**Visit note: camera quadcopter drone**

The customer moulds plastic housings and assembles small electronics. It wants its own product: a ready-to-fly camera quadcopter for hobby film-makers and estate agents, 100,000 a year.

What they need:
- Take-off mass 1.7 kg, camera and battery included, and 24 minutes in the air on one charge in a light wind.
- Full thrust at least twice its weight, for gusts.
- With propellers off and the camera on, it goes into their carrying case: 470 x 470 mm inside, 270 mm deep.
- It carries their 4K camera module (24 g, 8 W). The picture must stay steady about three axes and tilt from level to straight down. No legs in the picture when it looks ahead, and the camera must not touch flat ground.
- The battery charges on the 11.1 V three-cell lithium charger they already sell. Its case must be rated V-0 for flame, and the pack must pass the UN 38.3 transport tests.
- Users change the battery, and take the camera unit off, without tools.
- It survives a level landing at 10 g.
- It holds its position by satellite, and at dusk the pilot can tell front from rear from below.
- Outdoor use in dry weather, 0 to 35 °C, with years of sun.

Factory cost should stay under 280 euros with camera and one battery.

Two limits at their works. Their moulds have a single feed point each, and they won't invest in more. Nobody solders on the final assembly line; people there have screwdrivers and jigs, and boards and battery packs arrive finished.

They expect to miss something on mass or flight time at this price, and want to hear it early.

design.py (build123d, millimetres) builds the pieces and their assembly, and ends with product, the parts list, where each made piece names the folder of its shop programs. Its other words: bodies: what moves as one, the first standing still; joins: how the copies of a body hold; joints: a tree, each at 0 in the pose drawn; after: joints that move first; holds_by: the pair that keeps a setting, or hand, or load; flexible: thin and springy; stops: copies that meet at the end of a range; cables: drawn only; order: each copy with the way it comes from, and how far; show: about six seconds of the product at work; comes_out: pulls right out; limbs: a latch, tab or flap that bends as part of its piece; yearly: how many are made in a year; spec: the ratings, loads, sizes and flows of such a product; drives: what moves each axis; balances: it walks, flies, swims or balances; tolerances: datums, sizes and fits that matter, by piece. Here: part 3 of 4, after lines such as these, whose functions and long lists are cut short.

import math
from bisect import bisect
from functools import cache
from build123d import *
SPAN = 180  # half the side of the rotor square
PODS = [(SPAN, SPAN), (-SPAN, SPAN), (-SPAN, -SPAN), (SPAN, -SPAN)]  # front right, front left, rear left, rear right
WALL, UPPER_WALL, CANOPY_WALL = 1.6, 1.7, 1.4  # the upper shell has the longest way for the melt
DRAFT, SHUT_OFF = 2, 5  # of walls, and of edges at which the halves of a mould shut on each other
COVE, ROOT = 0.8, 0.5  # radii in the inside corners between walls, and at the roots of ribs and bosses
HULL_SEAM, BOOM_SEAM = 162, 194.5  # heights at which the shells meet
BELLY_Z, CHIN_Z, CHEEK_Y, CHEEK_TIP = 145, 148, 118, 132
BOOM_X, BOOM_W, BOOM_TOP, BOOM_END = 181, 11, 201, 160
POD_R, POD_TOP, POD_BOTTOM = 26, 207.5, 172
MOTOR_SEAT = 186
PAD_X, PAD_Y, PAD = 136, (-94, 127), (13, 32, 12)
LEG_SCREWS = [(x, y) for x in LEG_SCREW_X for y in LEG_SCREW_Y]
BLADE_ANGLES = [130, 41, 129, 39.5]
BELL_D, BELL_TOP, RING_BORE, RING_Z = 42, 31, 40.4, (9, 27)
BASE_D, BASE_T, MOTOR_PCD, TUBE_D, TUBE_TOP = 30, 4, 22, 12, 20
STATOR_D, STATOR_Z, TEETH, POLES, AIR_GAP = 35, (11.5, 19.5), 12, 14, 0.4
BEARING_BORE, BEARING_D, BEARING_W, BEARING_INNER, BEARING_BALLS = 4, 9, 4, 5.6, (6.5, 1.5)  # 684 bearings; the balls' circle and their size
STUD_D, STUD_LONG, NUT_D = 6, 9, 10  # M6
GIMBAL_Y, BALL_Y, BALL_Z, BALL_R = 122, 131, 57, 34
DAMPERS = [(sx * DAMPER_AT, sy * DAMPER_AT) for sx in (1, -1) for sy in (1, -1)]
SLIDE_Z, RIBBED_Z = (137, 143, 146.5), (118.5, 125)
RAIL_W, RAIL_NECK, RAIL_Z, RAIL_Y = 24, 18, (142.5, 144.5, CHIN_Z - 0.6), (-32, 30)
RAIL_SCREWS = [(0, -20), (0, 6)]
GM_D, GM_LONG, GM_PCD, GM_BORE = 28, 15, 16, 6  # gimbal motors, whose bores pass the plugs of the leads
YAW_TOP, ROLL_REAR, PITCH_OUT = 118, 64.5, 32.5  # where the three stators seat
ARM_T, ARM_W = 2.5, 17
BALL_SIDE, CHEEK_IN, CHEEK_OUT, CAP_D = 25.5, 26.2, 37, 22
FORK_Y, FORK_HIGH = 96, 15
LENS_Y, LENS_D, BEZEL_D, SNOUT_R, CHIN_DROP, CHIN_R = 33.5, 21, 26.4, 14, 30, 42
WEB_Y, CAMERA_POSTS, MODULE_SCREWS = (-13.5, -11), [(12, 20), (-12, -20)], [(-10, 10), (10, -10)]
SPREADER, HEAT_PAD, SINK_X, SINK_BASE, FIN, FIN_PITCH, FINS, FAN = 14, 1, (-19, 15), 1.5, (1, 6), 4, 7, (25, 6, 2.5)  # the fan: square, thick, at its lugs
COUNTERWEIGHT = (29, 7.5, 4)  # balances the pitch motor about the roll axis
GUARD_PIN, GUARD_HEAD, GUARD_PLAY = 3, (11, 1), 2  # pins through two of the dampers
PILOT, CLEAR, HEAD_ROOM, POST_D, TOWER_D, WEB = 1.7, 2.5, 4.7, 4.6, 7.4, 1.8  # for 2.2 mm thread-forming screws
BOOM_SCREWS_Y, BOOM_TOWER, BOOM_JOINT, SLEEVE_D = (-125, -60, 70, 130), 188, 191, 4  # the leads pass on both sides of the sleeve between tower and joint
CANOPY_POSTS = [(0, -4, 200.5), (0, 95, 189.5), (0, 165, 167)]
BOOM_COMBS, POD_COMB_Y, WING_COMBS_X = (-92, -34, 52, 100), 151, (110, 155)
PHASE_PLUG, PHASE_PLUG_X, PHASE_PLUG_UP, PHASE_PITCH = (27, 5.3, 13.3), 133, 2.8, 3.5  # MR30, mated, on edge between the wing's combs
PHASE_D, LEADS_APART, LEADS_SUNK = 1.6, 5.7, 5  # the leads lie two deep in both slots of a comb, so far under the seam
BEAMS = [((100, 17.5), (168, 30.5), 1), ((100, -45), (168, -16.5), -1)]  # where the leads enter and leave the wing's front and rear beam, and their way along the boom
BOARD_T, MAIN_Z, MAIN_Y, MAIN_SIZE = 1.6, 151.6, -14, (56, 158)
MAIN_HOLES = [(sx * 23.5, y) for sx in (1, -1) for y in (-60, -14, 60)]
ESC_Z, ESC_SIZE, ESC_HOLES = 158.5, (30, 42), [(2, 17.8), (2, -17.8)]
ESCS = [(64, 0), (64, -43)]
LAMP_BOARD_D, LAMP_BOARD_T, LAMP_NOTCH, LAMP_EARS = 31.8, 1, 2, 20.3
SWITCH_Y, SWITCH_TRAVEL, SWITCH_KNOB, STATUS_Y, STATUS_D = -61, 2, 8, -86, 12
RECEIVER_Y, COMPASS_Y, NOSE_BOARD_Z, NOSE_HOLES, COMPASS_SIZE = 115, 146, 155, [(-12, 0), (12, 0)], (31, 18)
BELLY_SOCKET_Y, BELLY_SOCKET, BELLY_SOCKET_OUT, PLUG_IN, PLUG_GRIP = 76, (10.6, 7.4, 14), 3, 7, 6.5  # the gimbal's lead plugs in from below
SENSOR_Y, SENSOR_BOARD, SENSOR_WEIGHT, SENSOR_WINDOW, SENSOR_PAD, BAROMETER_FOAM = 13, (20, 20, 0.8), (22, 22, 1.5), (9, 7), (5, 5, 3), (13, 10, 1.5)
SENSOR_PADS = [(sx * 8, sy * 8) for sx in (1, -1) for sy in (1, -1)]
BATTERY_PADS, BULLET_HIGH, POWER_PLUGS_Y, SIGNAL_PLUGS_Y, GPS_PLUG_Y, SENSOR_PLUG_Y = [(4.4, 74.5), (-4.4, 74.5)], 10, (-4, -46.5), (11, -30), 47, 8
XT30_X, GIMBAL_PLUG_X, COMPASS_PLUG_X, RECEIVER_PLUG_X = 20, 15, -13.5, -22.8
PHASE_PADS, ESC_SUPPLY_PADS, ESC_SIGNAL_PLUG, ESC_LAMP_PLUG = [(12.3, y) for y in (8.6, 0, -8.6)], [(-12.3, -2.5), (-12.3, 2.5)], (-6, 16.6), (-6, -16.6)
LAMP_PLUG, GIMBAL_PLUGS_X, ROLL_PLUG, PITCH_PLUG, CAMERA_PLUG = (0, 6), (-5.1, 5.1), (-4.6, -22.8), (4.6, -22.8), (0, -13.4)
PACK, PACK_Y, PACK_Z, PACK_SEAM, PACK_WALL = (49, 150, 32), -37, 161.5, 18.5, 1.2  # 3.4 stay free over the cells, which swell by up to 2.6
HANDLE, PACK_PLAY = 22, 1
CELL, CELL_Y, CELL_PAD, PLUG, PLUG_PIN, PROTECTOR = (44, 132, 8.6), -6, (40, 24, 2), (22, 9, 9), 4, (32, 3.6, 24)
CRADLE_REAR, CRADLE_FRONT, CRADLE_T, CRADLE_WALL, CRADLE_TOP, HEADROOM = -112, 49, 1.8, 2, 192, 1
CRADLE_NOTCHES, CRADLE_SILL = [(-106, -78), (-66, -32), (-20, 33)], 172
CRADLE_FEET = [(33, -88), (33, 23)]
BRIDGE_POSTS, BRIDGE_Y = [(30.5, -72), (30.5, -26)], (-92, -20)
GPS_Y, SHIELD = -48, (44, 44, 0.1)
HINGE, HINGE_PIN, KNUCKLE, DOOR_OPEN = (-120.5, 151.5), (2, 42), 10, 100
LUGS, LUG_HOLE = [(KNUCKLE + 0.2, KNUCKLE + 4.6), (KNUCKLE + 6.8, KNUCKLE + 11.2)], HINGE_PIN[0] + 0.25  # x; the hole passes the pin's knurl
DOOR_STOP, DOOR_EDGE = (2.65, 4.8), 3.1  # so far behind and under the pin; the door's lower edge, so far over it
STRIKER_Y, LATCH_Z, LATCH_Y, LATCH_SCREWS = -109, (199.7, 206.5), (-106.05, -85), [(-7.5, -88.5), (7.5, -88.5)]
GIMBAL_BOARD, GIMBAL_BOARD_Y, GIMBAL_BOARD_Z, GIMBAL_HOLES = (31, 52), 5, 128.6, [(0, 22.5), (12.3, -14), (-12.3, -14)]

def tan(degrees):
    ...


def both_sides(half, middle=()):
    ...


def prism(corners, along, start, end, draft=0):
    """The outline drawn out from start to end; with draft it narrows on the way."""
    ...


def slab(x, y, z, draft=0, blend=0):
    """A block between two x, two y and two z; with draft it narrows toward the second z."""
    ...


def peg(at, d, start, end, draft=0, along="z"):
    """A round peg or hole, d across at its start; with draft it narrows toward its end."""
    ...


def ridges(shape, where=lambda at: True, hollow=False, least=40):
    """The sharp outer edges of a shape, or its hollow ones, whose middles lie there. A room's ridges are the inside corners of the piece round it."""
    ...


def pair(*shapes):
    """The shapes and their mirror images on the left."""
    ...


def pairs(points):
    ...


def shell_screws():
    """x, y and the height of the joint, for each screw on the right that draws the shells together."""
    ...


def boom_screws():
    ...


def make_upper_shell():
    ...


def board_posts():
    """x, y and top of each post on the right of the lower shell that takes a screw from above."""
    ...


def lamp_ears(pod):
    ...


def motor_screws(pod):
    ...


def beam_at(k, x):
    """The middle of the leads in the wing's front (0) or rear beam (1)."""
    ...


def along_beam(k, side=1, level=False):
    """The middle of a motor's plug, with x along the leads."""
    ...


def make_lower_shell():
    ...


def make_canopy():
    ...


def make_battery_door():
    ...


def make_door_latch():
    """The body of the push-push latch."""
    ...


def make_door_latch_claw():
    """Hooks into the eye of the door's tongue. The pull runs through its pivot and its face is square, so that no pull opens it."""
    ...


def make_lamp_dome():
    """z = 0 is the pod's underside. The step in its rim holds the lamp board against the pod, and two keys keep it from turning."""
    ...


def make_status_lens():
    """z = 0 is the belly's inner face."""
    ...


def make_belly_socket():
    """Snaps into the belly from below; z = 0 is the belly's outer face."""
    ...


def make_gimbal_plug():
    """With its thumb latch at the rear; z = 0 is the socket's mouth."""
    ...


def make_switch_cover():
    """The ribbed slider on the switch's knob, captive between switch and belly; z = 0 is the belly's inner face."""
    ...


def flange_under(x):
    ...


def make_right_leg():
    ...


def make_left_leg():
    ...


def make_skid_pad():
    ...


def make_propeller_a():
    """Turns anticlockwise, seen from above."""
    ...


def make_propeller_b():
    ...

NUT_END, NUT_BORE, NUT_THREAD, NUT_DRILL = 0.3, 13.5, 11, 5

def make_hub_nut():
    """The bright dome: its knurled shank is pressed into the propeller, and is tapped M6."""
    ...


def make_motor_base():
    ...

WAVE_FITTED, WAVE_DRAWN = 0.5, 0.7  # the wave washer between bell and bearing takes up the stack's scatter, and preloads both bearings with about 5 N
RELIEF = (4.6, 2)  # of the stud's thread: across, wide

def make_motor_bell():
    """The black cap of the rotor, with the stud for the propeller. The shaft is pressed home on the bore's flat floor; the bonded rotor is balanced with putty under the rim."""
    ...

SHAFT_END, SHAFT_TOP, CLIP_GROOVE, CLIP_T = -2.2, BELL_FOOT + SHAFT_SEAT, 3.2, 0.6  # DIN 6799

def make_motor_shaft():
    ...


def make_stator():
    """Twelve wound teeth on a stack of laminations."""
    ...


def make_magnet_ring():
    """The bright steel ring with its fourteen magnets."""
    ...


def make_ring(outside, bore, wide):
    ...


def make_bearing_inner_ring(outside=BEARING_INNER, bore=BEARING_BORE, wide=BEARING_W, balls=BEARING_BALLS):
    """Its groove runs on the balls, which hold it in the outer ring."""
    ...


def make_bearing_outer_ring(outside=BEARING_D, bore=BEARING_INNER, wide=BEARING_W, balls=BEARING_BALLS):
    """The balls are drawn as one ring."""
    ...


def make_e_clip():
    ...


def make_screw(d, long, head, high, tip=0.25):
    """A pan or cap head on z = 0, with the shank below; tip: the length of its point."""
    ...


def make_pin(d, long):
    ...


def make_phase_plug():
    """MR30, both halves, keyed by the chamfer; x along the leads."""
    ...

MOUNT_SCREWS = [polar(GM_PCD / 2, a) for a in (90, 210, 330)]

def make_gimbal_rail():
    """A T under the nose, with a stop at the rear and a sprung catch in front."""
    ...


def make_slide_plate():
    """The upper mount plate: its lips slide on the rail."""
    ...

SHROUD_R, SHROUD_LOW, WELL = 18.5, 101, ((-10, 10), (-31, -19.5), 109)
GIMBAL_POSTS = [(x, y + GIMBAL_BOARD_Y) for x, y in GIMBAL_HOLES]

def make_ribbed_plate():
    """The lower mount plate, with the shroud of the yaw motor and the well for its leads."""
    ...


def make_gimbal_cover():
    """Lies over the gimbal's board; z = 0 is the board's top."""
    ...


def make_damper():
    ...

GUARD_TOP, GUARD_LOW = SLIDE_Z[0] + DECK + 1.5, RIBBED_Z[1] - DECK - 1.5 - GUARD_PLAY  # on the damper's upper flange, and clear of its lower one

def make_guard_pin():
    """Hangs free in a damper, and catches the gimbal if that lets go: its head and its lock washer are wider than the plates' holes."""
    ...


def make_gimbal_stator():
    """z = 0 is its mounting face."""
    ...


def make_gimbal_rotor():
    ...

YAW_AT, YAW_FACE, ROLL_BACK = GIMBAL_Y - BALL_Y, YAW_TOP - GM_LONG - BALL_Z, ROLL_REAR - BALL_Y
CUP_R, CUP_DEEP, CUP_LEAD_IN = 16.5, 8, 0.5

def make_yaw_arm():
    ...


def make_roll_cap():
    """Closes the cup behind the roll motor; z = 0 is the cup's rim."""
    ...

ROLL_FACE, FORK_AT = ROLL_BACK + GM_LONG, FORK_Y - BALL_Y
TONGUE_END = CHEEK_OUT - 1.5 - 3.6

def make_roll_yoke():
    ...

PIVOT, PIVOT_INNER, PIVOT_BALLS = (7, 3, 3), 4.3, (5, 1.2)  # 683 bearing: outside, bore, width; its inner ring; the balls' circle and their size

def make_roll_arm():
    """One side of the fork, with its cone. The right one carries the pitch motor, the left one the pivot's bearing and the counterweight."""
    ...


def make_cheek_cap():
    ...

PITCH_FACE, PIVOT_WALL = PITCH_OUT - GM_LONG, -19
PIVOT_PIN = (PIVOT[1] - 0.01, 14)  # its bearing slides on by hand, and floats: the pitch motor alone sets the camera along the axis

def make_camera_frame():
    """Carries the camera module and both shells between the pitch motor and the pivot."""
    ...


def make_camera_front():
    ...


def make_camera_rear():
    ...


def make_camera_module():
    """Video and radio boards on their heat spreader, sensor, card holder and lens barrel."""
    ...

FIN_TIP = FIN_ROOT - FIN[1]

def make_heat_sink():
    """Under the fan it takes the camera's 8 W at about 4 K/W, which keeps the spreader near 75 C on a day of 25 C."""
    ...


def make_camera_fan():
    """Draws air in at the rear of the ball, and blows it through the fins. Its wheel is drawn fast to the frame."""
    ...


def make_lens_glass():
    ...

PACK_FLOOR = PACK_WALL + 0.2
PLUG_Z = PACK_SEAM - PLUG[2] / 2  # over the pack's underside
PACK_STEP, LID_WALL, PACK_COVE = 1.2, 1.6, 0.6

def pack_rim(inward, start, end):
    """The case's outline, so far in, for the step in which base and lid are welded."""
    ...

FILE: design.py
def make_battery_base():
    """z = 0 is the pack's underside; the handle is at the rear."""
    x, y = PACK[0] / 2, PACK[1] / 2
    with BuildPart() as base:
        add(slab((-x, x), (-y, y), (PACK_SEAM, 0), 1, 2.5))
        fillet(base.faces().sort_by(Axis.Z)[0].edges(), PACK_WALL + PACK_COVE)
        add(prism([(x - 2, -y + 1), (2 - x, -y + 1), (4 - x, -y - HANDLE, 12), (x - 4, -y - HANDLE, 12)], "z", PACK_SEAM, PACK_SEAM - 3, DRAFT))
        add(prism([(x - 7.5, -y - 4, 2), (7.5 - x, -y - 4, 2), (9 - x, 5 - y - HANDLE, 5.5), (x - 9, 5 - y - HANDLE, 5.5)], "z", PACK_SEAM - 4, PACK_SEAM + 1), mode=Mode.SUBTRACT)
        gusset = prism([(0.7 - y, PACK_SEAM - 2.5), (-y - 12, PACK_SEAM - 2.5), (0.7 - y, PACK_SEAM - 11)], "x", 0, x)
        add(pair(gusset & slab((x - 5.6, x - 4.3), (-y - 20, 0), (PACK_SEAM - 2, PACK_SEAM - 12), 0.6)))  # under the handle
        fillet(ridges(base.part, lambda at: at.Z < PACK_SEAM - 1, hollow=True), ROOT)
        with BuildPart(mode=Mode.SUBTRACT) as room:
            add(slab((PACK_WALL - x, x - PACK_WALL), (PACK_WALL - y, y - PACK_WALL), (PACK_SEAM + 0.01, PACK_FLOOR), 1, 1.3))
            add([slab((s * 8 - 0.75, s * 8 + 0.75), (y - PLUG[1] - 1, y - 0.8), (1, PACK_SEAM - PLUG[2]), 0.5) for s in (1, -1)], mode=Mode.SUBTRACT)  # ribs under the plug
            add(slab((-2, 2), (y - PLUG[1] - 1.7, y - PLUG[1] - 0.05), (1, PACK_SEAM - 1), 0.5), mode=Mode.SUBTRACT)  # and behind it
            fillet(ridges(room.part, lambda at: at.Z < PACK_SEAM - PLUG[2] - 1), PACK_COVE)
        add(slab((-PLUG[0] / 2 - 0.1, PLUG[0] / 2 + 0.1), (y - 3, y + 1), (PACK_SEAM - PLUG[2], PACK_SEAM + 1), -3), mode=Mode.SUBTRACT)
        add(pack_rim(PACK_WALL / 2, PACK_SEAM + 0.01, PACK_SEAM - PACK_STEP), mode=Mode.SUBTRACT)
        add(pair(slab((17, 18.6), (y - 13, y - 5), (-1, PACK_FLOOR + 1), blend=0.7)), mode=Mode.SUBTRACT)  # vents
    return base.part


def make_battery_lid():
    x, y = PACK[0] / 2, PACK[1] / 2
    with BuildPart() as lid:
        add(slab((-x, x), (-y, y), (PACK_SEAM, PACK[2]), 1, 2.5))
        fillet(lid.faces().sort_by(Axis.Z)[-1].edges(), PACK_FLOOR + PACK_COVE)
        with BuildPart(mode=Mode.SUBTRACT) as room:
            add(slab((LID_WALL - x, x - LID_WALL), (LID_WALL - y, y - LID_WALL), (PACK_SEAM - 0.01, PACK[2] - PACK_FLOOR), 1, 2.5 - LID_WALL))
            fillet(room.faces().sort_by(Axis.Z)[-1].edges(), PACK_COVE)
        tongue = pack_rim(PACK_WALL / 2 + 0.03, PACK_SEAM, PACK_SEAM - PACK_STEP).cut(pack_rim(LID_WALL, PACK_SEAM + 1, 0), slab((-14, 14), (y - 3, y), (0, PACK[2])))
        add(tongue)
        add(slab((6 - x, x - 6), (14 - y, y - 22), (PACK[2] - 0.3, PACK[2] + 1), blend=3), mode=Mode.SUBTRACT)  # panel for the label
    return lid.part


def make_block(wide, long, high, r=0.5):
    """A pouch cell, a pad or the copper shield."""
    with BuildPart() as block:
        with BuildSketch():
            RectangleRounded(wide, long, r)
        extrude(amount=high)
    return block.part


def make_protection_board():
    """y = 0 lies against the cells' ends, z = 0 at the middle cell."""
    x, z = PROTECTOR[0] / 2, PROTECTOR[2] / 2
    with BuildPart() as board:
        add([slab((-x, x), (0, 1.2), (-z, z)), slab((-x, x), (1.2, PROTECTOR[1]), (1 - z, z - 1))])
    return board.part


def make_battery_plug():
    """y = 0 is the pack's front face."""
    with BuildPart() as plug:
        add(slab((-PLUG[0] / 2, PLUG[0] / 2), (-PLUG[1], 0), (-PLUG[2] / 2, PLUG[2] / 2)))
        add(slab((-PLUG[0] / 2 - 2, PLUG[0] / 2 + 2), (-PACK_WALL - 1.8, -PACK_WALL - 0.3), (-PLUG[2] / 2, PLUG[2] / 2)))
        add([peg((x, 0), PLUG_PIN + 0.06, 1, -7, along="y") for x in (-5, 5)], mode=Mode.SUBTRACT)
    return plug.part


SOCKET_SCREWS = [(-16, 5), (16, 5)]


def make_battery_socket():
    """y = 0 is its mating face, z = 0 the cradle's floor."""
    middle = PLUG_Z + 0.3
    with BuildPart() as socket:
        add([slab((-11, 11), (0, 9), (0, middle + 5)), slab((-19.5, 19.5), (1.5, 8.5), (0, 2))])
        add([peg((x, middle), PLUG_PIN, -6.5, 9.5, along="y") for x in (-5, 5)])
        add([peg(at, CLEAR, -1, 3) for at in SOCKET_SCREWS], mode=Mode.SUBTRACT)
    return socket.part


BAY, CRADLE_FLOOR, PACK_FRONT = PACK[0] / 2 + 0.4, PACK_Z - 0.3, PACK_Y + PACK[1] / 2
CRADLE_WINDOWS = [(-95, -77), (-70, -44), (-36, -11), (-4, 26)]


def make_battery_cradle():
    """The tray that guides the pack onto its socket; its rear lugs carry the door."""
    under, (y, z) = CRADLE_FLOOR - CRADLE_T, HINGE
    with BuildPart() as cradle:
        add(slab((-BAY - CRADLE_WALL, BAY + CRADLE_WALL), (CRADLE_REAR, CRADLE_FRONT), (under, CRADLE_TOP), 0.6))
        add(prism(both_sides([(BAY, CRADLE_FLOOR, COVE), (BAY + 40 * tan(0.6), CRADLE_FLOOR + 40)]), "y", CRADLE_REAR - 1, CRADLE_FRONT + 1), mode=Mode.SUBTRACT)
        add(pair(slab((BAY - 4.6, BAY + 1), (PACK_FRONT + 0.1, PACK_FRONT + 2.1), (CRADLE_FLOOR - 0.5, PACK_Z + PACK_SEAM + 2), 0.6)))  # take a hard push off the socket
        add(pair(*(slab((BAY - 3, x + 3.2), (at - 4, at + 4), (under, CRADLE_FLOOR), blend=2) for x, at in CRADLE_FEET)))
        add(pair(*(peg(at, POST_D + 1, under, CRADLE_TOP, 0.6) for at in BRIDGE_POSTS)))
        add(pair(*(slab((BAY + 0.8, x), (at - 1.2, at + 1.2), (under, CRADLE_TOP), 0.6) for x, at in BRIDGE_POSTS)))
        add([peg((x, PACK_FRONT + at), POST_D, under + 0.5, under - 3.2, 1) for x, at in SOCKET_SCREWS])
        fillet(ridges(cradle.part, hollow=True), ROOT)
        add(pair(slab((13, 15), (CRADLE_REAR + 2, PACK_FRONT - 1), (CRADLE_FLOOR - 0.5, PACK_Z), 5)))  # runners
        back = lambda down: (y - DOOR_STOP[0] + (down - DOOR_STOP[1]) * tan(DRAFT), z - down)  # meets the open door at its outer edge, on the longest lever
        lug = [(*back(-2.6), 1.5), back(6.3), (y + 1.5, z - 6.3), (y + 2.4, z - 2.2), (y + 7, z - 0.8), (CRADLE_REAR + 16, under + 0.5), (CRADLE_REAR + 0.5, under + 0.5), (y + 1.6, z + 3)]
        add(pair(*(prism(lug, "x", 0, BAY) & slab(xs, (-140, -90), (CRADLE_FLOOR, z - 8), 0.6) for xs in LUGS)))
        holes = [slab((-12.4, 12.4), ys, (under - 1, PACK_Z + 1), blend=2) for ys in CRADLE_WINDOWS] + [peg(HINGE, LUG_HOLE, -BAY, BAY, along="x")]
        holes += pair(*(prism([(a, CRADLE_TOP + 1), (a + 3, CRADLE_SILL, 3), (b - 3, CRADLE_SILL, 3), (b, CRADLE_TOP + 1)], "x", BAY - 1, BAY + 3) for a, b in CRADLE_NOTCHES))
        holes += [peg(at, CLEAR, under - 1, CRADLE_FLOOR + 1) for at in pairs(CRADLE_FEET)] + [peg(at, PILOT, CRADLE_TOP + 1, CRADLE_TOP - 7) for at in pairs(BRIDGE_POSTS)]
        holes += [slab((-4, 4), (CRADLE_REAR - 1, CRADLE_WINDOWS[-1][1] - 4), (CRADLE_FLOOR - 0.5, PACK_Z))]  # passes the mark of the pack's gate
        holes += [peg(at, 2.8, under - 1, CRADLE_TOP - 9, 0.5) for at in pairs(BRIDGE_POSTS)]
        holes += [peg((x, PACK_FRONT + at), PILOT, CRADLE_FLOOR + 1, under - 5) for x, at in SOCKET_SCREWS]
        add(holes, mode=Mode.SUBTRACT)
    return cradle.part


BRIDGE_UNDER = PACK_Z + PACK[2] + HEADROOM
BRIDGE_TOP, EAR_TOP = BRIDGE_UNDER + CRADLE_T, CRADLE_TOP + CRADLE_T


def make_cradle_bridge():
    """A shallow tunnel that closes the bay from above, and carries the satellite receiver and the door's latch."""
    with BuildPart() as bridge:
        with BuildSketch(Plane.XY.offset(CRADLE_TOP)):
            with Locations(*[(0, y) for _, y in BRIDGE_POSTS]):
                SlotCenterToCenter(2 * BRIDGE_POSTS[0][0], 5.6)
        extrude(amount=CRADLE_T)
        add(slab((-BAY - 2, BAY + 2), BRIDGE_Y, (CRADLE_TOP, BRIDGE_TOP), DRAFT))
        add(slab((-BAY - 0.3, BAY + 0.3), (BRIDGE_Y[0] - 2, BRIDGE_Y[1] + 2), (CRADLE_TOP - 1, BRIDGE_UNDER), DRAFT), mode=Mode.SUBTRACT)
        add([peg(at, POST_D + 0.2, BRIDGE_TOP - 0.5, LATCH_Z[0], 1) for at in LATCH_SCREWS])
        add(pair(slab((SHIELD[0] / 2 + 0.4, SHIELD[0] / 2 + 1.6), (GPS_Y - SHIELD[1] / 2, BRIDGE_Y[1] - 12), (BRIDGE_TOP - 0.5, BRIDGE_TOP + 1.2), 1)))
        add([peg(at, CLEAR, CRADLE_TOP - 1, BRIDGE_TOP + 1) for at in pairs(BRIDGE_POSTS)] + [peg(at, PILOT, CRADLE_TOP, LATCH_Z[0] + 1) for at in LATCH_SCREWS], mode=Mode.SUBTRACT)
    return bridge.part


def make_satellite_receiver():
    with BuildPart() as module:
        add([slab((-11, 11), (-11, 11), (0, 2.6)), slab((-16, 16), (-16, 16), (2.6, 3.8), blend=2), slab((-12.5, 12.5), (-12.5, 12.5), (3.8, 7.8), blend=2), peg((1.5, 0), 2, 7.8, 8.4)])
    return module.part


def make_radio_receiver():
    with BuildPart() as module:
        add([slab((-15.5, 15.5), (-9, 9), (0, BOARD_T), blend=1), slab((-8, 8), (-3, 7), (BOARD_T, 4)), slab((-4, 4), (-9, -5), (BOARD_T, 5.8))])
        add([peg(at, 2.4, -1, 3) for at in NOSE_HOLES], mode=Mode.SUBTRACT)
    return module.part


SWITCH_BODY, SWITCH_PINS, SWITCH_LUGS = (4.3, 8.6, 3.5), (-2, 0, 2), (-4.1, 4.1)  # C&K OS102011MS2Q
SWITCH_MIDDLE = SWITCH_Y - SWITCH_TRAVEL / 2


def make_switch_body():
    """z = 0 is the main board's underside. Its knob could go 0.3 past either detent, but the belly's slot stops the slider first."""
    (wide, long, high), reach = SWITCH_BODY, SWITCH_TRAVEL / 2 + 0.3
    with BuildPart() as body:
        add(slab((-wide / 2, wide / 2), (-long / 2, long / 2), (-high, 0)))
        add([peg((0, y), d, -0.5, BOARD_T + 0.8) for ys, d in ((SWITCH_PINS, 0.7), (SWITCH_LUGS, 1.4)) for y in ys])
        add([slab((-1.05, 1.05), (-1 - reach, 1 + reach), (-high - 1, -2)), slab((-1.7, 1.7), (-2 - reach, 2 + reach), (-2.9, -1.3))], mode=Mode.SUBTRACT)
    return body.part

def make_switch_knob():
    with BuildPart() as knob:
        add([slab((-1, 1), (-1, 1), (BELLY_Z + WALL - 1.1 - MAIN_Z, -2)), slab((-1.65, 1.65), (-2, 2), (-2.88, -1.32))])
    return knob.part


def make_board(size, holes, thick=BOARD_T, solder_holes=()):
    with BuildPart() as board:
        with BuildSketch():
            RectangleRounded(*size, 2)
            for places, d in ((holes, 2.4), *solder_holes):
                for at in places:
                    with Locations(at):
                        Circle(d / 2, mode=Mode.SUBTRACT)
        extrude(amount=thick)
    return board.part


def make_main_board():
    pins = pairs([(XT30_X, y + step) for y in POWER_PLUGS_Y for step in (2.5, -2.5)])  # XT30
    switch = [([(0, SWITCH_MIDDLE - MAIN_Y + y) for y in ys], d) for ys, d in ((SWITCH_PINS, 0.8), (SWITCH_LUGS, 1.5))]
    return make_board(MAIN_SIZE, MAIN_HOLES, solder_holes=[(BATTERY_PADS, 4.4), (pins, 1.9), *switch])


def make_sensor_board():
    return make_board(SENSOR_BOARD[:2], [], SENSOR_BOARD[2])


def make_sensor_weight():
    """With it the sensor board rings near 35 Hz on its four pads of 10 kPa open-cell foam, at half the rotors' slowest beat; the barometer hangs in its window, over foam."""
    with BuildPart() as weight:
        with BuildSketch():
            RectangleRounded(*SENSOR_WEIGHT[:2], 2)
            RectangleRounded(*SENSOR_WINDOW, 1, mode=Mode.SUBTRACT)
        extrude(amount=SENSOR_WEIGHT[2])
    return weight.part


def make_speed_controller():
    return make_board(ESC_SIZE, ESC_HOLES, solder_holes=[(PHASE_PADS + ESC_SUPPLY_PADS, 1.6)])


def make_compass_board():
    return make_board(COMPASS_SIZE, NOSE_HOLES)


def make_gimbal_board():
    return make_board(GIMBAL_BOARD, GIMBAL_HOLES, 1.2)


def make_lamp_board():
    with BuildPart() as board:
        with BuildSketch():
            Circle(LAMP_BOARD_D / 2)
            with PolarLocations(LAMP_BOARD_D / 2, 4, 45):
                Circle(LAMP_NOTCH / 2, mode=Mode.SUBTRACT)
        extrude(amount=LAMP_BOARD_T)
    return board.part


# ---------------------------------------------------------------- where the copies stand
UP, DOWN, RIGHT, LEFT, FORE, AFT = (0, 0, 1), (0, 0, -1), (1, 0, 0), (-1, 0, 0), (0, 1, 0), (0, -1, 0)
GIMBAL, BALL, BATTERY = Pos(0, GIMBAL_Y, 0), Pos(0, BALL_Y, BALL_Z), Pos(0, PACK_Y, PACK_Z)
MOTORS = [Pos(*pod, MOTOR_SEAT) for pod in PODS]
ROTORS = [motor * Rot(0, 0, angle) for motor, angle in zip(MOTORS, BLADE_ANGLES)]
HUBS = [rotor * Pos(0, 0, BELL_TOP) for rotor in ROTORS]
BEARINGS = [motor * Pos(0, 0, z) for motor in MOTORS for z in (0, TUBE_TOP - BEARING_W)]
GIMBAL_MOTORS = [Location(Plane((0, GIMBAL_Y, YAW_TOP), LEFT, DOWN)), Location(Plane((0, ROLL_REAR, BALL_Z), RIGHT, FORE)), Location(Plane((PITCH_OUT, BALL_Y, BALL_Z), UP, LEFT))]
ESC_PLACES = [Pos(x, y, ESC_Z) * Rot(0, 0, 0 if x > 0 else 180) for x, y in pairs(ESCS)]
SENSOR = Pos(0, SENSOR_Y, MAIN_Z + BOARD_T + SENSOR_PAD[2])
LAMPS = [Pos(*pod, POD_BOTTOM) * Rot(180, 0, 0) * Rot(0, 0, 0 if pod[1] > 0 else 180) for pod in PODS]


def facing(point, way):
    """A place at point whose z points that way; a screw's head points so."""
    return Location(Plane(point, z_dir=way))


def motor_face(k, z):
    """The three screws of gimbal motor k whose heads bear z from its mounting face."""
    draft = tan(0.6) * (k == 2 and z > 0)  # of the camera frame's inner face
    return [GIMBAL_MOTORS[k] * Pos(x, y, z + (GM_PCD / 2 - y) * draft) * Rot(180 * (z < 0), 0, 0) for x, y in MOUNT_SCREWS]


SCREWS = {
    "Shell screw": [facing((x, y, z - WEB), DOWN) for x, y, z in pairs(shell_screws()) + CANOPY_POSTS[2:]],
    "Boom screw": [facing((*at, BOOM_TOWER - WEB), DOWN) for at in pairs(boom_screws())],
    "Canopy screw": [facing((x, y, z - 3), DOWN) for x, y, z in CANOPY_POSTS[:2]],
    "Board screw": [Pos(x, y, z + BOARD_T) for x, y, z in pairs(board_posts()) if z <= ESC_Z and y != COMPASS_Y],
    "Compass screw": [Pos(x, COMPASS_Y + y, NOSE_BOARD_Z + BOARD_T) for x, y in NOSE_HOLES],
    "Cradle screw": [Pos(x, y, CRADLE_FLOOR) for x, y in pairs(CRADLE_FEET)],
    "Socket screw": [Pos(x, PACK_FRONT + y, CRADLE_FLOOR + 2) for x, y in SOCKET_SCREWS],
    "Bridge screw": [Pos(x, y, EAR_TOP) for x, y in pairs(BRIDGE_POSTS)],
    "Latch screw": [Pos(x, y, LATCH_Z[0] + 1.6) for x, y in LATCH_SCREWS],
    "Dome screw": [facing((*at, POD_BOTTOM - 1.5), DOWN) for pod in PODS for at in lamp_ears(pod)],
    "Leg screw": [facing((x, y, flange_under(abs(x))), DOWN) for x, y in pairs(LEG_SCREWS)],
    "Rail screw": [facing((x, y + GIMBAL_Y, RAIL_Z[0] + 2.2), DOWN) for x, y in RAIL_SCREWS],
    "Cover screw": [Pos(x, y + GIMBAL_Y, GIMBAL_BOARD_Z + 2.4) for x, y in GIMBAL_POSTS],
    "Fork screw": [facing((side * (TONGUE_END + 1.6), FORK_Y, BALL_Z + z), (side, 0, 0)) for side in (1, -1) for z in (-2.7, 2.7)],
    "Camera screw": [BALL * facing((x, WEB_Y[0] - 1.5, z), AFT) for x, z in CAMERA_POSTS],
    "Motor screw, nylon patch": [facing((*at, MOTOR_SEAT - 2.4), DOWN) for pod in PODS for at in motor_screws(pod)],
    "Gimbal screw, nylon patch": [place for k, z in ((0, -ARM_T), (0, GM_LONG + ARM_T), (1, -ARM_T), (1, GM_LONG + ARM_T), (2, GM_LONG + ARM_T)) for place in motor_face(k, z)],
    "Pitch screw, nylon patch": motor_face(2, -1.7),
    "Module screw, nylon patch": [BALL * facing((x, FIN_TIP - FAN[2], z), AFT) for x, z in MODULE_SCREWS],
}

if __name__ == "__main__":
    short, long = (make_screw(2.2, length, 4.2, 1.8, 1.76) for length in (6.5, 9.5))
    (m2x4, m2x5, m2x16), m3x6 = (make_screw(2, length, 4, 1.6) for length in (4, 5, 16)), make_screw(3, 6, 5.7, 1.65, 0.36)
    base, bell, shaft, stator, magnets, clip, nut = make_motor_base(), make_motor_bell(), make_motor_shaft(), make_stator(), make_magnet_ring(), make_e_clip(), make_hub_nut()
    inner, outer = make_bearing_inner_ring(), make_bearing_outer_ring()
    propeller_a, propeller_b, dome, lamp, esc = make_propeller_a(), make_propeller_b(), make_lamp_dome(), make_lamp_board(), make_speed_controller()
    pad, cell, damper, roll_arm, cap = make_skid_pad(), make_block(*CELL, 2), make_damper(), make_roll_arm(), make_cheek_cap()
    gimbal_stator, gimbal_rotor = make_gimbal_stator(), make_gimbal_rotor()
    wave, phase_plug, sensor_pad = make_ring(BEARING_INNER + 0.2, BEARING_BORE + 0.1, WAVE_DRAWN), make_phase_plug(), make_block(*SENSOR_PAD, 1)
    guard_pin, guard_washer = make_guard_pin(), make_ring(GUARD_HEAD[0], GUARD_PIN - 0.78, GUARD_HEAD[1])
    pivot = BALL * facing((-PITCH_OUT, 0, 0), LEFT)
    assembly = Compound(children=[
        Location() * make_lower_shell(),  # Lower shell-1
        Location() * make_upper_shell(),  # Upper shell-1
        Location() * make_canopy(),  # Canopy-1
        Location() * make_battery_door(),  # Battery door-1
        facing((-HINGE_PIN[1] / 2, *HINGE), RIGHT) * make_pin(*HINGE_PIN),  # Hinge pin-1
        Location() * make_door_latch(),  # Door latch-1
        Location() * make_door_latch_claw(),  # Door latch claw-1
        Location() * make_right_leg(),  # Right leg-1
        Location() * make_left_leg(),  # Left leg-1
        *[Pos(x, y, 0) * pad for x in (PAD_X, -PAD_X) for y in PAD_Y],  # Skid pad
        *[place * base for place in MOTORS],  # Motor base
        *[place * stator for place in MOTORS],  # Motor stator
        *[place * outer for place in BEARINGS],  # Bearing outer ring
        *[place * inner for place in BEARINGS],  # Bearing inner ring
        *[place * magnets for place in ROTORS],  # Motor magnet ring
        *[place * shaft for place in ROTORS],  # Motor shaft
        *[place * Pos(0, 0, -CLIP_T) * clip for place in MOTORS],  # Shaft clip
        *[place * Pos(0, 0, TUBE_TOP) * wave for place in MOTORS],  # Wave washer
        *[along_beam(k, side) * phase_plug for side in (1, -1) for k in (0, 1)],  # Phase plug
        *[place * bell for place in ROTORS[::2]],  # Motor bell A
        *[place * bell for place in ROTORS[1::2]],  # Motor bell B
        *[place * propeller_a for place in HUBS[::2]],  # Propeller A
        *[place * propeller_b for place in HUBS[1::2]],  # Propeller B
        *[place * nut for place in HUBS[::2]],  # Hub nut A
        *[place * nut for place in HUBS[1::2]],  # Hub nut B
        *[Pos(*pod, POD_BOTTOM) * Rot(0, 0, math.copysign(135, pod[0] * pod[1])) * dome for pod in PODS],  # Lamp dome
        *[place * lamp for place in LAMPS[:2]],  # Front lamp board
        *[place * lamp for place in LAMPS[2:]],  # Rear lamp board
        Pos(0, MAIN_Y, MAIN_Z) * make_main_board(),  # Main board-1
        *[SENSOR * Pos(x, y, -SENSOR_PAD[2]) * sensor_pad for x, y in SENSOR_PADS],  # Sensor pad
        SENSOR * Pos(0, 0, -BAROMETER_FOAM[2]) * make_block(*BAROMETER_FOAM, 1),  # Barometer foam-1
        SENSOR * make_sensor_weight(),  # Sensor weight-1
        SENSOR * Pos(0, 0, SENSOR_WEIGHT[2]) * make_sensor_board(),  # Sensor board-1
        *[place * esc for place in ESC_PLACES],  # Speed controller
        Pos(0, COMPASS_Y, NOSE_BOARD_Z) * make_compass_board(),  # Compass board-1
        Pos(0, RECEIVER_Y, NOSE_BOARD_Z) * make_radio_receiver(),  # Radio receiver-1
        Pos(0, SWITCH_MIDDLE, MAIN_Z) * make_switch_body(),  # Power switch-1
        Pos(0, SWITCH_Y, MAIN_Z) * make_switch_knob(),  # Power switch knob-1
        Pos(0, SWITCH_Y, BELLY_Z + WALL) * make_switch_cover(),  # Switch cover-1
        Pos(0, STATUS_Y, BELLY_Z + WALL) * make_status_lens(),  # Status lens-1
        Pos(0, BELLY_SOCKET_Y, CHIN_Z) * make_belly_socket(),  # Belly socket-1
        Pos(0, BELLY_SOCKET_Y, CHIN_Z - BELLY_SOCKET_OUT) * make_gimbal_plug(),  # Gimbal plug-1
        Location() * make_battery_cradle(),  # Battery cradle-1
        Location() * make_cradle_bridge(),  # Cradle bridge-1
        Pos(0, PACK_FRONT, CRADLE_FLOOR) * make_battery_socket(),  # Battery socket-1
        Pos(0, GPS_Y, BRIDGE_TOP) * make_block(*SHIELD, 2),  # Shield-1
        Pos(0, GPS_Y, BRIDGE_TOP + SHIELD[2]) * make_satellite_receiver(),  # Satellite receiver-1
        BATTERY * make_battery_base(),  # Battery base-1
        BATTERY * make_battery_lid(),  # Battery lid-1
        *[BATTERY * Pos(0, CELL_Y, PACK_FLOOR + k * CELL[2]) * cell for k in range(3)],  # Battery cell
        BATTERY * Pos(0, CELL_Y - CELL[1] / 2, PACK_FLOOR + 1.5 * CELL[2]) * Rot(90, 0, 0) * make_block(*CELL_PAD, 2),  # Cell pad-1
        BATTERY * Pos(0, CELL_Y + CELL[1] / 2, PACK_FLOOR + 1.5 * CELL[2]) * make_protection_board(),  # Protection board-1
        BATTERY * Pos(0, PACK[1] / 2, PLUG_Z) * make_battery_plug(),  # Battery plug-1
        GIMBAL * make_gimbal_rail(),  # Gimbal rail-1
        GIMBAL * make_slide_plate(),  # Slide plate-1
        *[GIMBAL * Pos(*at) * damper for at in DAMPERS],  # Damper
        *[GIMBAL * Pos(*at) * guard_pin for at in DAMPERS[::3]],  # Guard pin
        *[GIMBAL * Pos(*at, GUARD_LOW - GUARD_HEAD[1]) * guard_washer for at in DAMPERS[::3]],  # Guard washer
        GIMBAL * make_ribbed_plate(),  # Ribbed plate-1
        GIMBAL * Pos(0, GIMBAL_BOARD_Y, GIMBAL_BOARD_Z) * make_gimbal_board(),  # Gimbal board-1
        GIMBAL * Pos(0, GIMBAL_BOARD_Y, GIMBAL_BOARD_Z + 1.2) * make_gimbal_cover(),  # Gimbal cover-1
        *[place * gimbal_stator for place in GIMBAL_MOTORS],  # Gimbal stator
        *[place * gimbal_rotor for place in GIMBAL_MOTORS],  # Gimbal rotor
        BALL * make_yaw_arm(),  # Yaw arm-1
        BALL * facing((0, ROLL_BACK - CUP_DEEP, 0), AFT) * make_roll_cap(),  # Roll cap-1
        BALL * make_roll_yoke(),  # Roll yoke-1
        *[BALL * Rot(0, turn, 0) * roll_arm for turn in (0, 180)],  # Roll arm
        *[BALL * facing((side * (CHEEK_OUT - 0.6), 0, 0), (side, 0, 0)) * cap for side in (1, -1)],  # Cheek cap
        BALL * facing((-PITCH_OUT, 0, 0), RIGHT) * make_ring(*COUNTERWEIGHT),  # Counterweight-1
        pivot * make_bearing_outer_ring(PIVOT[0], PIVOT_INNER, PIVOT[2], PIVOT_BALLS),  # Pivot outer ring-1
        pivot * make_bearing_inner_ring(PIVOT_INNER, *PIVOT[1:], PIVOT_BALLS),  # Pivot inner ring-1
        BALL * facing((PIVOT_WALL - 2.5, 0, 0), LEFT) * make_pin(*PIVOT_PIN),  # Pivot pin-1
        BALL * make_camera_frame(),  # Camera frame-1
        BALL * make_camera_module(),  # Camera module-1
        BALL * Pos(0, WEB_Y[0], 0) * Rot(-90, 0, 0) * make_block(SPREADER, SPREADER, HEAT_PAD, 1),  # Heat pad-1
        BALL * make_heat_sink(),  # Heat sink-1
        BALL * make_camera_fan(),  # Camera fan-1
        BALL * facing((0, LENS_Y - 1.5, 0), FORE) * make_lens_glass(),  # Lens glass-1
        BALL * make_camera_front(),  # Camera front-1
        BALL * make_camera_rear(),  # Camera rear-1
        *[place * short for place in SCREWS["Shell screw"]],  # Shell screw
        *[place * long for place in SCREWS["Boom screw"]],  # Boom screw
        *[place * long for place in SCREWS["Canopy screw"]],  # Canopy screw
        *[place * short for place in SCREWS["Board screw"]],  # Board screw
        *[place * short for place in SCREWS["Compass screw"]],  # Compass screw
        *[place * short for place in SCREWS["Cradle screw"]],  # Cradle screw
        *[place * short for place in SCREWS["Socket screw"]],  # Socket screw
        *[place * short for place in SCREWS["Bridge screw"]],  # Bridge screw
        *[place * short for place in SCREWS["Latch screw"]],  # Latch screw
        *[place * short for place in SCREWS["Dome screw"]],  # Dome screw
        *[place * long for place in SCREWS["Leg screw"]],  # Leg screw
        *[place * long for place in SCREWS["Rail screw"]],  # Rail screw
        *[place * long for place in SCREWS["Cover screw"]],  # Cover screw
        *[place * short for place in SCREWS["Fork screw"]],  # Fork screw
        *[place * long for place in SCREWS["Camera screw"]],  # Camera screw
        *[place * m3x6 for place in SCREWS["Motor screw, nylon patch"]],  # Motor screw, nylon patch
        *[place * m2x5 for place in SCREWS["Gimbal screw, nylon patch"]],  # Gimbal screw, nylon patch
        *[place * m2x4 for place in SCREWS["Pitch screw, nylon patch"]],  # Pitch screw, nylon patch
        *[place * m2x16 for place in SCREWS["Module screw, nylon patch"]],  # Module screw, nylon patch
    ])


# ---------------------------------------------------------------- cables
GH_Z, SH_Z, SUR_Z, XT30_Z, UPRIGHT_PLUG = 2.1, 1.5, 0.9, 2.6, 4.1  # how far over its board a lead leaves each kind of plug
XT30_CONTACT, PHASES, THREE_WIRES, FOUR_WIRES = 5, ("red", "yellow", "blue"), ("red", "white", "black"), ("red", "white", "yellow", "black")
MAIN_TOP, ESC_TOP = MAIN_Z + BOARD_T, ESC_Z + BOARD_T
GH_PITCH, GIMBAL_WIRES = 1.25, ("red", "red", "white", "white", "black", "black")  # colours run from pin 1
SUR_MOUTH, STATOR_LEADS_Z = 1.7, MOTOR_SEAT + STATOR_Z[0] - 3.3
LEADS_SWING = (0, 4.5)  # the rear leads swing wide of the sharp corner between wing and boom


def lead(d, colour, *corners):
    """A cable along straights, with bends of three diameters. A name among the corners is the body that carries those after it."""
    body, points = "frame", []
    for corner in corners:
        body, points = (corner, points) if isinstance(corner, str) else (body, [*points, (body, Vector(corner))])
    ways = [(b - a).normalized() for (_, a), (_, b) in zip(points, points[1:])]
    through = [(*points[0], ways[0])]
    for (body, at), before, after in zip(points[1:], ways, ways[1:]):
        back = 3.1 * d * tan(before.get_angle(after) / 2)
        through += [(body, at - before * back, before), (body, at + after * back, after)] if back > 0.3 else [(body, at, after)]
    through.append((*points[-1], ways[-1]))
    return {"d": d, "finish": f"{colour} rubber", "through": [[body, [round(v, 2) for v in at], [round(v, 3) for v in way]] for body, at, way in through]}


def wires(colours, step, *corners, d=0.9):
    """The loose wires of one plug, side by side."""
    shifted = lambda k: [corner if isinstance(corner, str) else Vector(corner) + Vector(step) * (k - (len(colours) - 1) / 2) for corner in corners]
    return [lead(d, colour, *shifted(k)) for k, colour in enumerate(colours)]


def two_rows(first, second, step, apart, *corners, d=0.9):
    """The wires of one plug in two rows."""
    row = lambda way: [corner if isinstance(corner, str) else Vector(corner) + Vector(apart) * way / 2 for corner in corners]
    return wires(first, step, *row(-1), d=d) + wires(second, step, *row(1), d=d)


def half_twisted(colours, on_edge, *corners, d=0.9):
    """The wires from a plug at the main board's front edge to one that faces it. Half a twist, on edge at one corner, takes pin 1 to pin 1."""
    steps = [(-GH_PITCH, 0, 0)] * on_edge + [(0, 0, GH_PITCH)] + [(GH_PITCH, 0, 0)] * (len(corners) - on_edge - 1)
    shifted = lambda k: [Vector(corner) + Vector(step) * (k - (len(colours) - 1) / 2) for corner, step in zip(corners, steps)]
    return [lead(d, colour, *shifted(k)) for k, colour in enumerate(colours)]


def drive_leads(side, k):
    """Main board to speed controller, and from there through the combs of wing and boom to motor and lamp; the phases part at a plug in the wing."""
    on_esc = lambda at: (side * (ESCS[k][0] + at[0]), ESCS[k][1] + side * at[1])
    edge, (entry, leave, way) = side * MAIN_SIZE[0] / 2, BEAMS[k]
    leads = []
    for pad, colour in zip(map(on_esc, ESC_SUPPLY_PADS), ("red", "black")):
        ahead = pad[1] > ESCS[k][1]
        y, z, loop = MAIN_Y + POWER_PLUGS_Y[k] + (2.5 if ahead else -2.5), MAIN_TOP + XT30_Z, 173 if ahead else 170
        leads.append(lead(2.1, colour, (side * (XT30_X + XT30_CONTACT), y, z), (side * 44, y, z), (side * 44, y, loop), (*pad, loop), (*pad, ESC_TOP)))
    y, z, plug = MAIN_Y + SIGNAL_PLUGS_Y[k], MAIN_TOP + GH_Z, on_esc(ESC_SIGNAL_PLUG)
    leads.append(lead(1.4, "white", (edge, y, z), (side * 37, y, z), (side * 37, y, 176), (*plug, 176), (*plug, ESC_TOP + UPRIGHT_PLUG)))

    def in_beam(x, outer, upper):
        x, y, z = beam_at(k, x)
        return side * x, y - way * outer * LEADS_APART / 2, z + upper * PHASE_D / 2

    def in_boom(y, outer, upper):
        return side * (BOOM_X + outer * LEADS_APART / 2), y, BOOM_SEAM - LEADS_SUNK + upper * PHASE_D / 2

    def through(x, *slot):
        return [in_beam(x - 2, *slot), in_beam(x + 2, *slot)]

    def to_pod(*slot):
        corner = in_beam(BOOM_X + slot[0] * LEADS_APART / 2, *slot)[1] + LEADS_SWING[k]
        return [*through(WING_COMBS_X[1], *slot), Vector(in_beam(leave[0], *slot)) + (0, LEADS_SWING[k], 0), in_boom(corner, *slot), in_boom(way * (POD_COMB_Y + 4), *slot)]

    contact = lambda along, level: (along_beam(k, side) * Pos(along, 0, level * PHASE_PITCH)).position
    for (x, y), slot, level, colour in zip(PHASE_PADS[::way], ((-1, 1), (-1, -1), (1, 1)), (0, -1, 1), PHASES):
        pad, end, fan = (side * (ESCS[k][0] + x), ESCS[k][1] + y), PHASE_PLUG[0] / 2, side * (SPAN + level * 3)
        leads.append(lead(PHASE_D, colour, (*pad, ESC_TOP), (*pad, ESC_TOP + 7), in_beam(entry[0], *slot), *through(WING_COMBS_X[0], *slot), contact(-end - 2, level), contact(-end, level)))
        leads.append(lead(PHASE_D, colour, contact(end, level), contact(end + 2, level), *to_pod(*slot), in_boom(way * (SPAN - 19), *slot), (fan, way * (SPAN - 12), STATOR_LEADS_Z)))
    plug, lamp, slot = on_esc(ESC_LAMP_PLUG), (side * SPAN, way * (SPAN - LAMP_PLUG[1])), (1, -1)
    leads.append(lead(1.2, "white", (*plug, ESC_TOP + UPRIGHT_PLUG), (*plug, 171), (side * 80, entry[1] - way * 9, 171), in_beam(entry[0], *slot), *through(WING_COMBS_X[0], *slot),
                      in_beam(PHASE_PLUG_X - 12, 1.75, -1), in_beam(PHASE_PLUG_X + 12, 1.75, -1), *to_pod(*slot),
                      (side * SPAN, way * (SPAN - 20), MOTOR_SEAT - 3.8), (*lamp, MOTOR_SEAT - 3.8), (*lamp, POD_BOTTOM + UPRIGHT_PLUG)))
    return leads


def fuselage_leads():
    front, z, nose_z, socket_z = MAIN_Y + MAIN_SIZE[1] / 2, MAIN_TOP + GH_Z, NOSE_BOARD_Z + BOARD_T + GH_Z, PACK_Z + PLUG_Z
    gps_y, gps_z = MAIN_Y + GPS_PLUG_Y, BRIDGE_TOP + 1.1
    beside, low, rise = BAY + CRADLE_WALL + 3.8, CRADLE_SILL - 5, BRIDGE_Y[1] - 0.5  # the satellite lead keeps out of the pack's way: outside the cradle's wall, then over the bridge
    sensor_y, sensor_z, main_y = SENSOR_Y - SENSOR_BOARD[1] / 2, SENSOR.position.Z + SENSOR_WEIGHT[2] + SENSOR_BOARD[2] + SUR_Z, MAIN_Y + SENSOR_PLUG_Y + SUR_MOUTH
    belly_top = CHIN_Z - BELLY_SOCKET_OUT + BELLY_SOCKET[2]
    return [
        *[lead(4, colour, (x, PACK_FRONT + 9.5, socket_z), (x, MAIN_Y + y, socket_z), (x, MAIN_Y + y, MAIN_TOP)) for (x, y), colour in zip(BATTERY_PADS, ("red", "black"))],
        *wires(FOUR_WIRES, (-0.9, 1, 0), (MAIN_SIZE[0] / 2 - 1.5, gps_y, z), (beside, gps_y, z), (beside, gps_y, low), (beside, rise, low), (beside, rise, gps_z),
               (8, rise - 6, gps_z), (8, GPS_Y + 11.5, gps_z)),
        *half_twisted(FOUR_WIRES, 3, (COMPASS_PLUG_X, front, z), (COMPASS_PLUG_X, 76, z), (COMPASS_PLUG_X, 92, 163.5), (-10, 105, 163.5), (-6, 118, 163.5), (0, 130, nose_z),
                      (0, COMPASS_Y - COMPASS_SIZE[1] / 2, nose_z)),
        *half_twisted(THREE_WIRES, 2, (RECEIVER_PLUG_X, front, z), (RECEIVER_PLUG_X, 68, z), (RECEIVER_PLUG_X, 78, z), (0, 96, nose_z), (0, RECEIVER_Y - 9, nose_z)),
        *wires(FOUR_WIRES * 2, (0.8, 0, 0), (0, sensor_y, sensor_z), (0, sensor_y - 3.5, sensor_z), (0, sensor_y - 3.5, MAIN_TOP + SUR_Z), (0, main_y, MAIN_TOP + SUR_Z), d=0.4),
        *half_twisted(GIMBAL_WIRES, 2, (GIMBAL_PLUG_X, front, z), (GIMBAL_PLUG_X, 68, z), (GIMBAL_PLUG_X, 80, z), (GIMBAL_PLUG_X, 92, z), (GIMBAL_PLUG_X, 92, 166), (0, BELLY_SOCKET_Y, 166),
                      (0, BELLY_SOCKET_Y, belly_top)),
    ]


def gimbal_leads():
    """The lead to the belly, with a loop of slack, and the yaw motor's."""
    top, rear = GIMBAL_BOARD_Z + 1.2, GIMBAL_Y + GIMBAL_BOARD_Y - GIMBAL_BOARD[1] / 2
    (lead_x, yaw_x), well_y, stator_z = GIMBAL_PLUGS_X, GIMBAL_Y + WELL[1][0] + 4.5, YAW_TOP - 1.8
    return [
        *two_rows(THREE_WIRES, THREE_WIRES, (0.8, 0, 0), (0, 0.7, 0.7), "gimbal plug", (0, BELLY_SOCKET_Y, CHIN_Z - BELLY_SOCKET_OUT - PLUG_GRIP), (0, BELLY_SOCKET_Y, 122),
                  "gimbal mount", (lead_x, 83, 122), (lead_x, 83, top + SH_Z), (lead_x, rear, top + SH_Z), d=0.7),
        *wires(PHASES + THREE_WIRES, (0.8, 0, 0), "gimbal mount", (yaw_x, rear, top + SUR_Z), (yaw_x, well_y, top + SUR_Z), (yaw_x, well_y, stator_z), (yaw_x, GIMBAL_Y - 13.1, stator_z), d=0.4),
    ]


def harness():
    """The leads of roll motor, pitch motor and camera. Each comes with its unit, and ends in a plug of its own that passes the hollow shafts sideways."""
    at = lambda x, y, z: (x, BALL_Y + y, BALL_Z + z)
    z, low, apart = GIMBAL_BOARD_Z - SUR_Z, RIBBED_Z[1] + 1, (0, 0.4, -0.4)

    def down(plug, x):
        y = GIMBAL_Y + GIMBAL_BOARD_Y + plug[1] + SUR_MOUTH
        return ["gimbal mount", (plug[0], y, z), (plug[0], y + 1.5, z), (plug[0], y + 3.5, low), (x, GIMBAL_Y, low),
                "yaw arm", at(x, YAW_AT, YAW_FACE - 6.9), at(x, -27, YAW_FACE - 6.9), at(x, -36.5, YAW_FACE - 4.4)]
    across = lambda x, z: [at(x, -69, 21), at(x, -72.5, z), "fork", at(x, ROLL_FACE + 6.3, z), at(13, ROLL_FACE + 6.3, z), at(22, FORK_AT + 3.5, z)]
    return [
        *two_rows(PHASES, THREE_WIRES, (0.4, 0, 0), apart, *down(ROLL_PLUG, -1.4), at(-1.4, ROLL_BACK + 1.8, 23.5), at(-1.4, ROLL_BACK + 1.8, GM_D / 2), d=0.4),
        *two_rows(PHASES, THREE_WIRES, (0.4, 0, 0.4), apart, *down(PITCH_PLUG, 1.4), *across(1.4, 0.8), at(30.5, -25, 0.8), at(30.5, -GM_D / 2 - 0.1, 0.8), d=0.4),
        *two_rows(("red", "red", "white"), ("black", "black", "yellow", "blue"), (0.4, 0, 0.4), apart, *down(CAMERA_PLUG, 0), *across(0, -0.3),
                  *(at(PITCH_OUT + x, y, -0.3) for x, y in ((0.7, -22), (0.7, -13), (2, -8), (2, 0))), "camera", at(12.5, 0, -0.3), d=0.4),
        *wires(("red", "black"), (0.5, 0, 0), "camera", at(-4, FIN_TIP - 1.2, FAN[0] / 2), at(-4, FIN_TIP - 1.2, 17), at(-4, -7.9, 17), at(-4, -7.9, 14), d=0.5),  # the fan's
    ]


def pack_leads():
    """Both tabs of each cell go to the protection board; from there the two poles, two balance taps and the thermistor's pair go to the plug."""
    cell, plug, z = PACK_Y + CELL_Y + CELL[1] / 2, PACK_FRONT - PLUG[1], PACK_Z + PLUG_Z
    tab = lambda side, at: lead(0.6, "grey", "battery", (side * 19, cell, at), (side * 19, cell + 2.4, at), (side * PROTECTOR[0] / 2, cell + 2.4, at))
    link = lambda d, colour, x, up: lead(d, colour, "battery", (x, cell + PROTECTOR[1], z + up), (x, plug, z + up))
    return [*(tab(side, PACK_Z + PACK_FLOOR + CELL[2] * (k + 0.5)) for k in range(3) for side in (1, -1)),
            link(4, "red", 5, 0), link(4, "black", -5, 0), *(link(0.8, "white", x, up) for x in (9, -9) for up in (2, -2))]


# ---------------------------------------------------------------- the product
def made(name, material, finish, **more):
    return {name: {"folder": name.lower().replace(" ", "_"), "material": material, "finish": finish, **more}}


def copies(name, *numbers):
    return [f"{name}-{k}" for k in numbers or range(1, len(SCREWS[name]) + 1)]


def put(names, way, travel, **more):
    return {"put": [names] if isinstance(names, str) else names, "from": way, "travel": travel, **more}


def tapped(d, pitch, points, way, deep):
    return [{"male": False, "d": d, "pitch": pitch, "from": list(p), "to": list(Vector(p) + Vector(way) * deep)} for p in points]


def lettered(name, k):
    """Rotors 1 and 3 take the A pieces, 2 and 4 the B pieces."""
    return f"{name} {'BA'[k % 2]}-{(k + 1) // 2}"


def motor_steps(k):
    """The magnet ring goes in with its stator; the maker bonds it to the bell first."""
    rings = lambda n: [f"Bearing outer ring-{n}", f"Bearing inner ring-{n}"]
    return [{"group": f"bell {k}", "steps": [{"put": [lettered("Motor bell", k)]}, put(f"Motor shaft-{k}", DOWN, 15)]},
            {"group": f"motor {k}", "steps": [{"put": [f"Motor base-{k}"]}, put(rings(2 * k - 1), DOWN, 10), put(rings(2 * k), UP, 10),
                                              put([f"Motor stator-{k}", f"Motor magnet ring-{k}"], UP, 20), put(f"Wave washer-{k}", UP, 20), put(f"@bell {k}", UP, 35),
                                              put(f"Shaft clip-{k}", LEFT, 25)]},
            put(f"@motor {k}", UP, 40)]


def propeller_steps(k):
    return [{"group": f"propeller {k}", "steps": [{"put": [lettered("Propeller", k)]}, put(lettered("Hub nut", k), UP, 15)]}, put(f"@propeller {k}", UP, 20)]


SILVER, BLACK, SLATE = "#a9a9b2 paint", "#1b1b22 plastic", "#2b2c3a plastic"
ROTOR_NAMES = ["front right rotor", "front left rotor", "rear left rotor", "rear right rotor"]
FOUR = (1, 2, 3, 4)
ROTOR_MOTOR = "frameless brushless outrunner motor 3508, 12 teeth and 14 magnets N35SH, 650 rpm/V, 11.1 V 16 A, with leads"
GIMBAL_MOTOR = "brushless gimbal motor 2206, 6 mm hollow shaft, with ball bearings, magnetic encoder, a stop at 300 degrees of travel, and a lead with a 6-way JST SUR plug"
POWER_SWITCH = "slide switch C&K OS102011MS2Q, 2 mm travel, with detents and two anchor lugs"
DOOR_LATCH = "push-push latch with locking claw, holds 60 N"
GIMBAL_CONNECTOR = "latching 6-way wire connector 5 A, keyed, for a 1.6 mm panel"
GUARD = "anti-drop pin for gimbal dampers, with its lock washer"
CAMERA = "4K camera module 12 V 8 W with f/2.8 lens, inertial sensor, microSD holder, 5.8 GHz radio, heat spreader, fan output, and a lead with an 8-way JST SUR plug"
STUD = {"male": True, "d": STUD_D, "pitch": 1, "from": [0, 0, BELL_TOP + STUD_LONG], "to": [0, 0, BELL_TOP + RELIEF[1]]}  # right hand on A, left hand on B
HUB_THREAD = tapped(STUD_D, 1, [(0, 0, NUT_END)], UP, NUT_THREAD - NUT_END)
product = {
    "name": "Camera quadcopter drone with truss arms and three-axis gimbal",
    "yearly": 100000,
    "balances": True,
    "pieces": {
        **made("Lower shell", "ASA", BLACK), **made("Upper shell", "ABS", SILVER), **made("Canopy", "ABS", "#23232f paint"),
        **made("Battery door", "PC-ABS", SILVER),
        **made("Right leg", "PA6", SLATE), **made("Left leg", "PA6", SLATE), **made("Skid pad", "foam", "black rubber"),

        **made("Motor base", "aluminium 6061-T6", "aluminium", threads=tapped(3, 0.5, [(*p, 0) for p in motor_screws((0, 0))], UP, BASE_T)),
        **made("Motor bell A", "aluminium 6061-T6", "black paint", threads=[STUD]), **made("Motor bell B", "aluminium 6061-T6", "black paint", threads=[{**STUD, "left": True}]),
        **made("Motor shaft", "stainless steel 420", "steel"),
        **made("Propeller A", "PA6-GF30", SLATE), **made("Propeller B", "PA6-GF30", SLATE),
        **made("Hub nut A", "aluminium 6061-T6", "aluminium", threads=HUB_THREAD), **made("Hub nut B", "aluminium 6061-T6", "aluminium", threads=[{**HUB_THREAD[0], "left": True}]),
        **made("Lamp dome", "PC", "clear"), **made("Status lens", "PC", "clear"), **made("Switch cover", "ABS", BLACK),
        **made("Front lamp board", "FR4", "white plastic"), **made("Rear lamp board", "FR4", "white plastic"), **made("Main board", "FR4", "green plastic"),
        **made("Speed controller", "FR4", "green plastic"), **made("Compass board", "FR4", "green plastic"), **made("Gimbal board", "FR4", "green plastic"),
        **made("Sensor board", "FR4", "green plastic"), **made("Sensor weight", "steel DC01", "black paint"), **made("Sensor pad", "foam", "black rubber"),
        **made("Barometer foam", "foam", "black rubber"), **made("Heat sink", "aluminium 6063-T6", "aluminium"), **made("Counterweight", "steel DC01", "zinc steel"),
        **made("Battery cradle", "ABS", "dark grey plastic"), **made("Cradle bridge", "ABS", "dark grey plastic"), **made("Shield", "copper", "copper"),
        **made("Battery base", "PC-ABS V0", BLACK), **made("Battery lid", "PC-ABS V0", BLACK), **made("Cell pad", "foam", "black rubber"),
        **made("Gimbal rail", "acetal (POM)", BLACK), **made("Slide plate", "PC-ABS", BLACK), **made("Ribbed plate", "PC-ABS", BLACK), **made("Gimbal cover", "PC-ABS", BLACK),
        **made("Yaw arm", "PA6-GF30", BLACK), **made("Roll cap", "PC-ABS", BLACK), **made("Roll yoke", "PA6-GF30", BLACK), **made("Roll arm", "PA6-GF30", SLATE),
        **made("Cheek cap", "aluminium 5052-H32", "aluminium"), **made("Camera frame", "PA6-GF30", BLACK), **made("Camera front", "PC-ABS", SLATE), **made("Camera rear", "PC-ABS", SLATE),
        "Motor stator": {"bought": ROTOR_MOTOR, "material": "copper", "finish": "copper", "grams": 41},
        "Motor magnet ring": {"bought": ROTOR_MOTOR, "material": "steel", "finish": "chrome", "grams": 26},
        "Bearing outer ring": {"bought": "BEARING 684"}, "Bearing inner ring": {"bought": "BEARING 684"}, "Shaft clip": {"bought": "DIN6799 3.2"},
        "Pivot outer ring": {"bought": "BEARING 683"}, "Pivot inner ring": {"bought": "BEARING 683"},
        "Pivot pin": {"bought": "half-knurled (grooved) pin 3 x 14, its plain end ground to 2.99 h5", "material": "steel", "finish": "steel", "grams": 0.8},
        "Hinge pin": {"bought": "centre-knurled hinge pin 2 x 42", "material": "steel", "finish": "zinc steel", "grams": 1},  # both pins are drawn smooth
        "Gimbal stator": {"bought": GIMBAL_MOTOR, "material": "steel", "finish": "black paint", "grams": 13, "threads": tapped(2, 0.4, [(*p, 0) for p in MOUNT_SCREWS], UP, 3.2)},
        "Gimbal rotor": {"bought": GIMBAL_MOTOR, "material": "aluminium", "finish": "black paint", "grams": 11, "threads": tapped(2, 0.4, [(*p, GM_LONG) for p in MOUNT_SCREWS], DOWN, 3.2)},
        "Damper": {"bought": "silicone gimbal damper ball 15 x 12 for 8 mm holes", "material": "silicone", "finish": "black rubber", "grams": 1.6},
        "Guard pin": {"bought": GUARD, "material": "PA6", "finish": "black plastic", "grams": 0.3},
        "Guard washer": {"bought": GUARD, "material": "PA6", "finish": "black plastic", "grams": 0.1},
        "Belly socket": {"bought": GIMBAL_CONNECTOR, "material": "PA6", "finish": "black plastic", "grams": 1.4},
        "Gimbal plug": {"bought": GIMBAL_CONNECTOR, "material": "PA6", "finish": "black plastic", "grams": 1},
        "Phase plug": {"bought": "connector pair MR30, three poles, keyed, 30 A", "material": "PA6", "finish": "#d8b020 plastic", "grams": 2.6},
        "Door latch": {"bought": DOOR_LATCH, "material": "acetal (POM)", "finish": "black plastic", "grams": 1.8},
        "Door latch claw": {"bought": DOOR_LATCH, "material": "acetal (POM)", "finish": "black plastic", "grams": 0.2},
        "Wave washer": {"bought": "wave washer for bearings 4.1 x 5.8 x 0.12, two waves, free height 0.85", "material": "spring steel", "finish": "steel", "grams": 0.02, "flexible": True},  # drawn flat
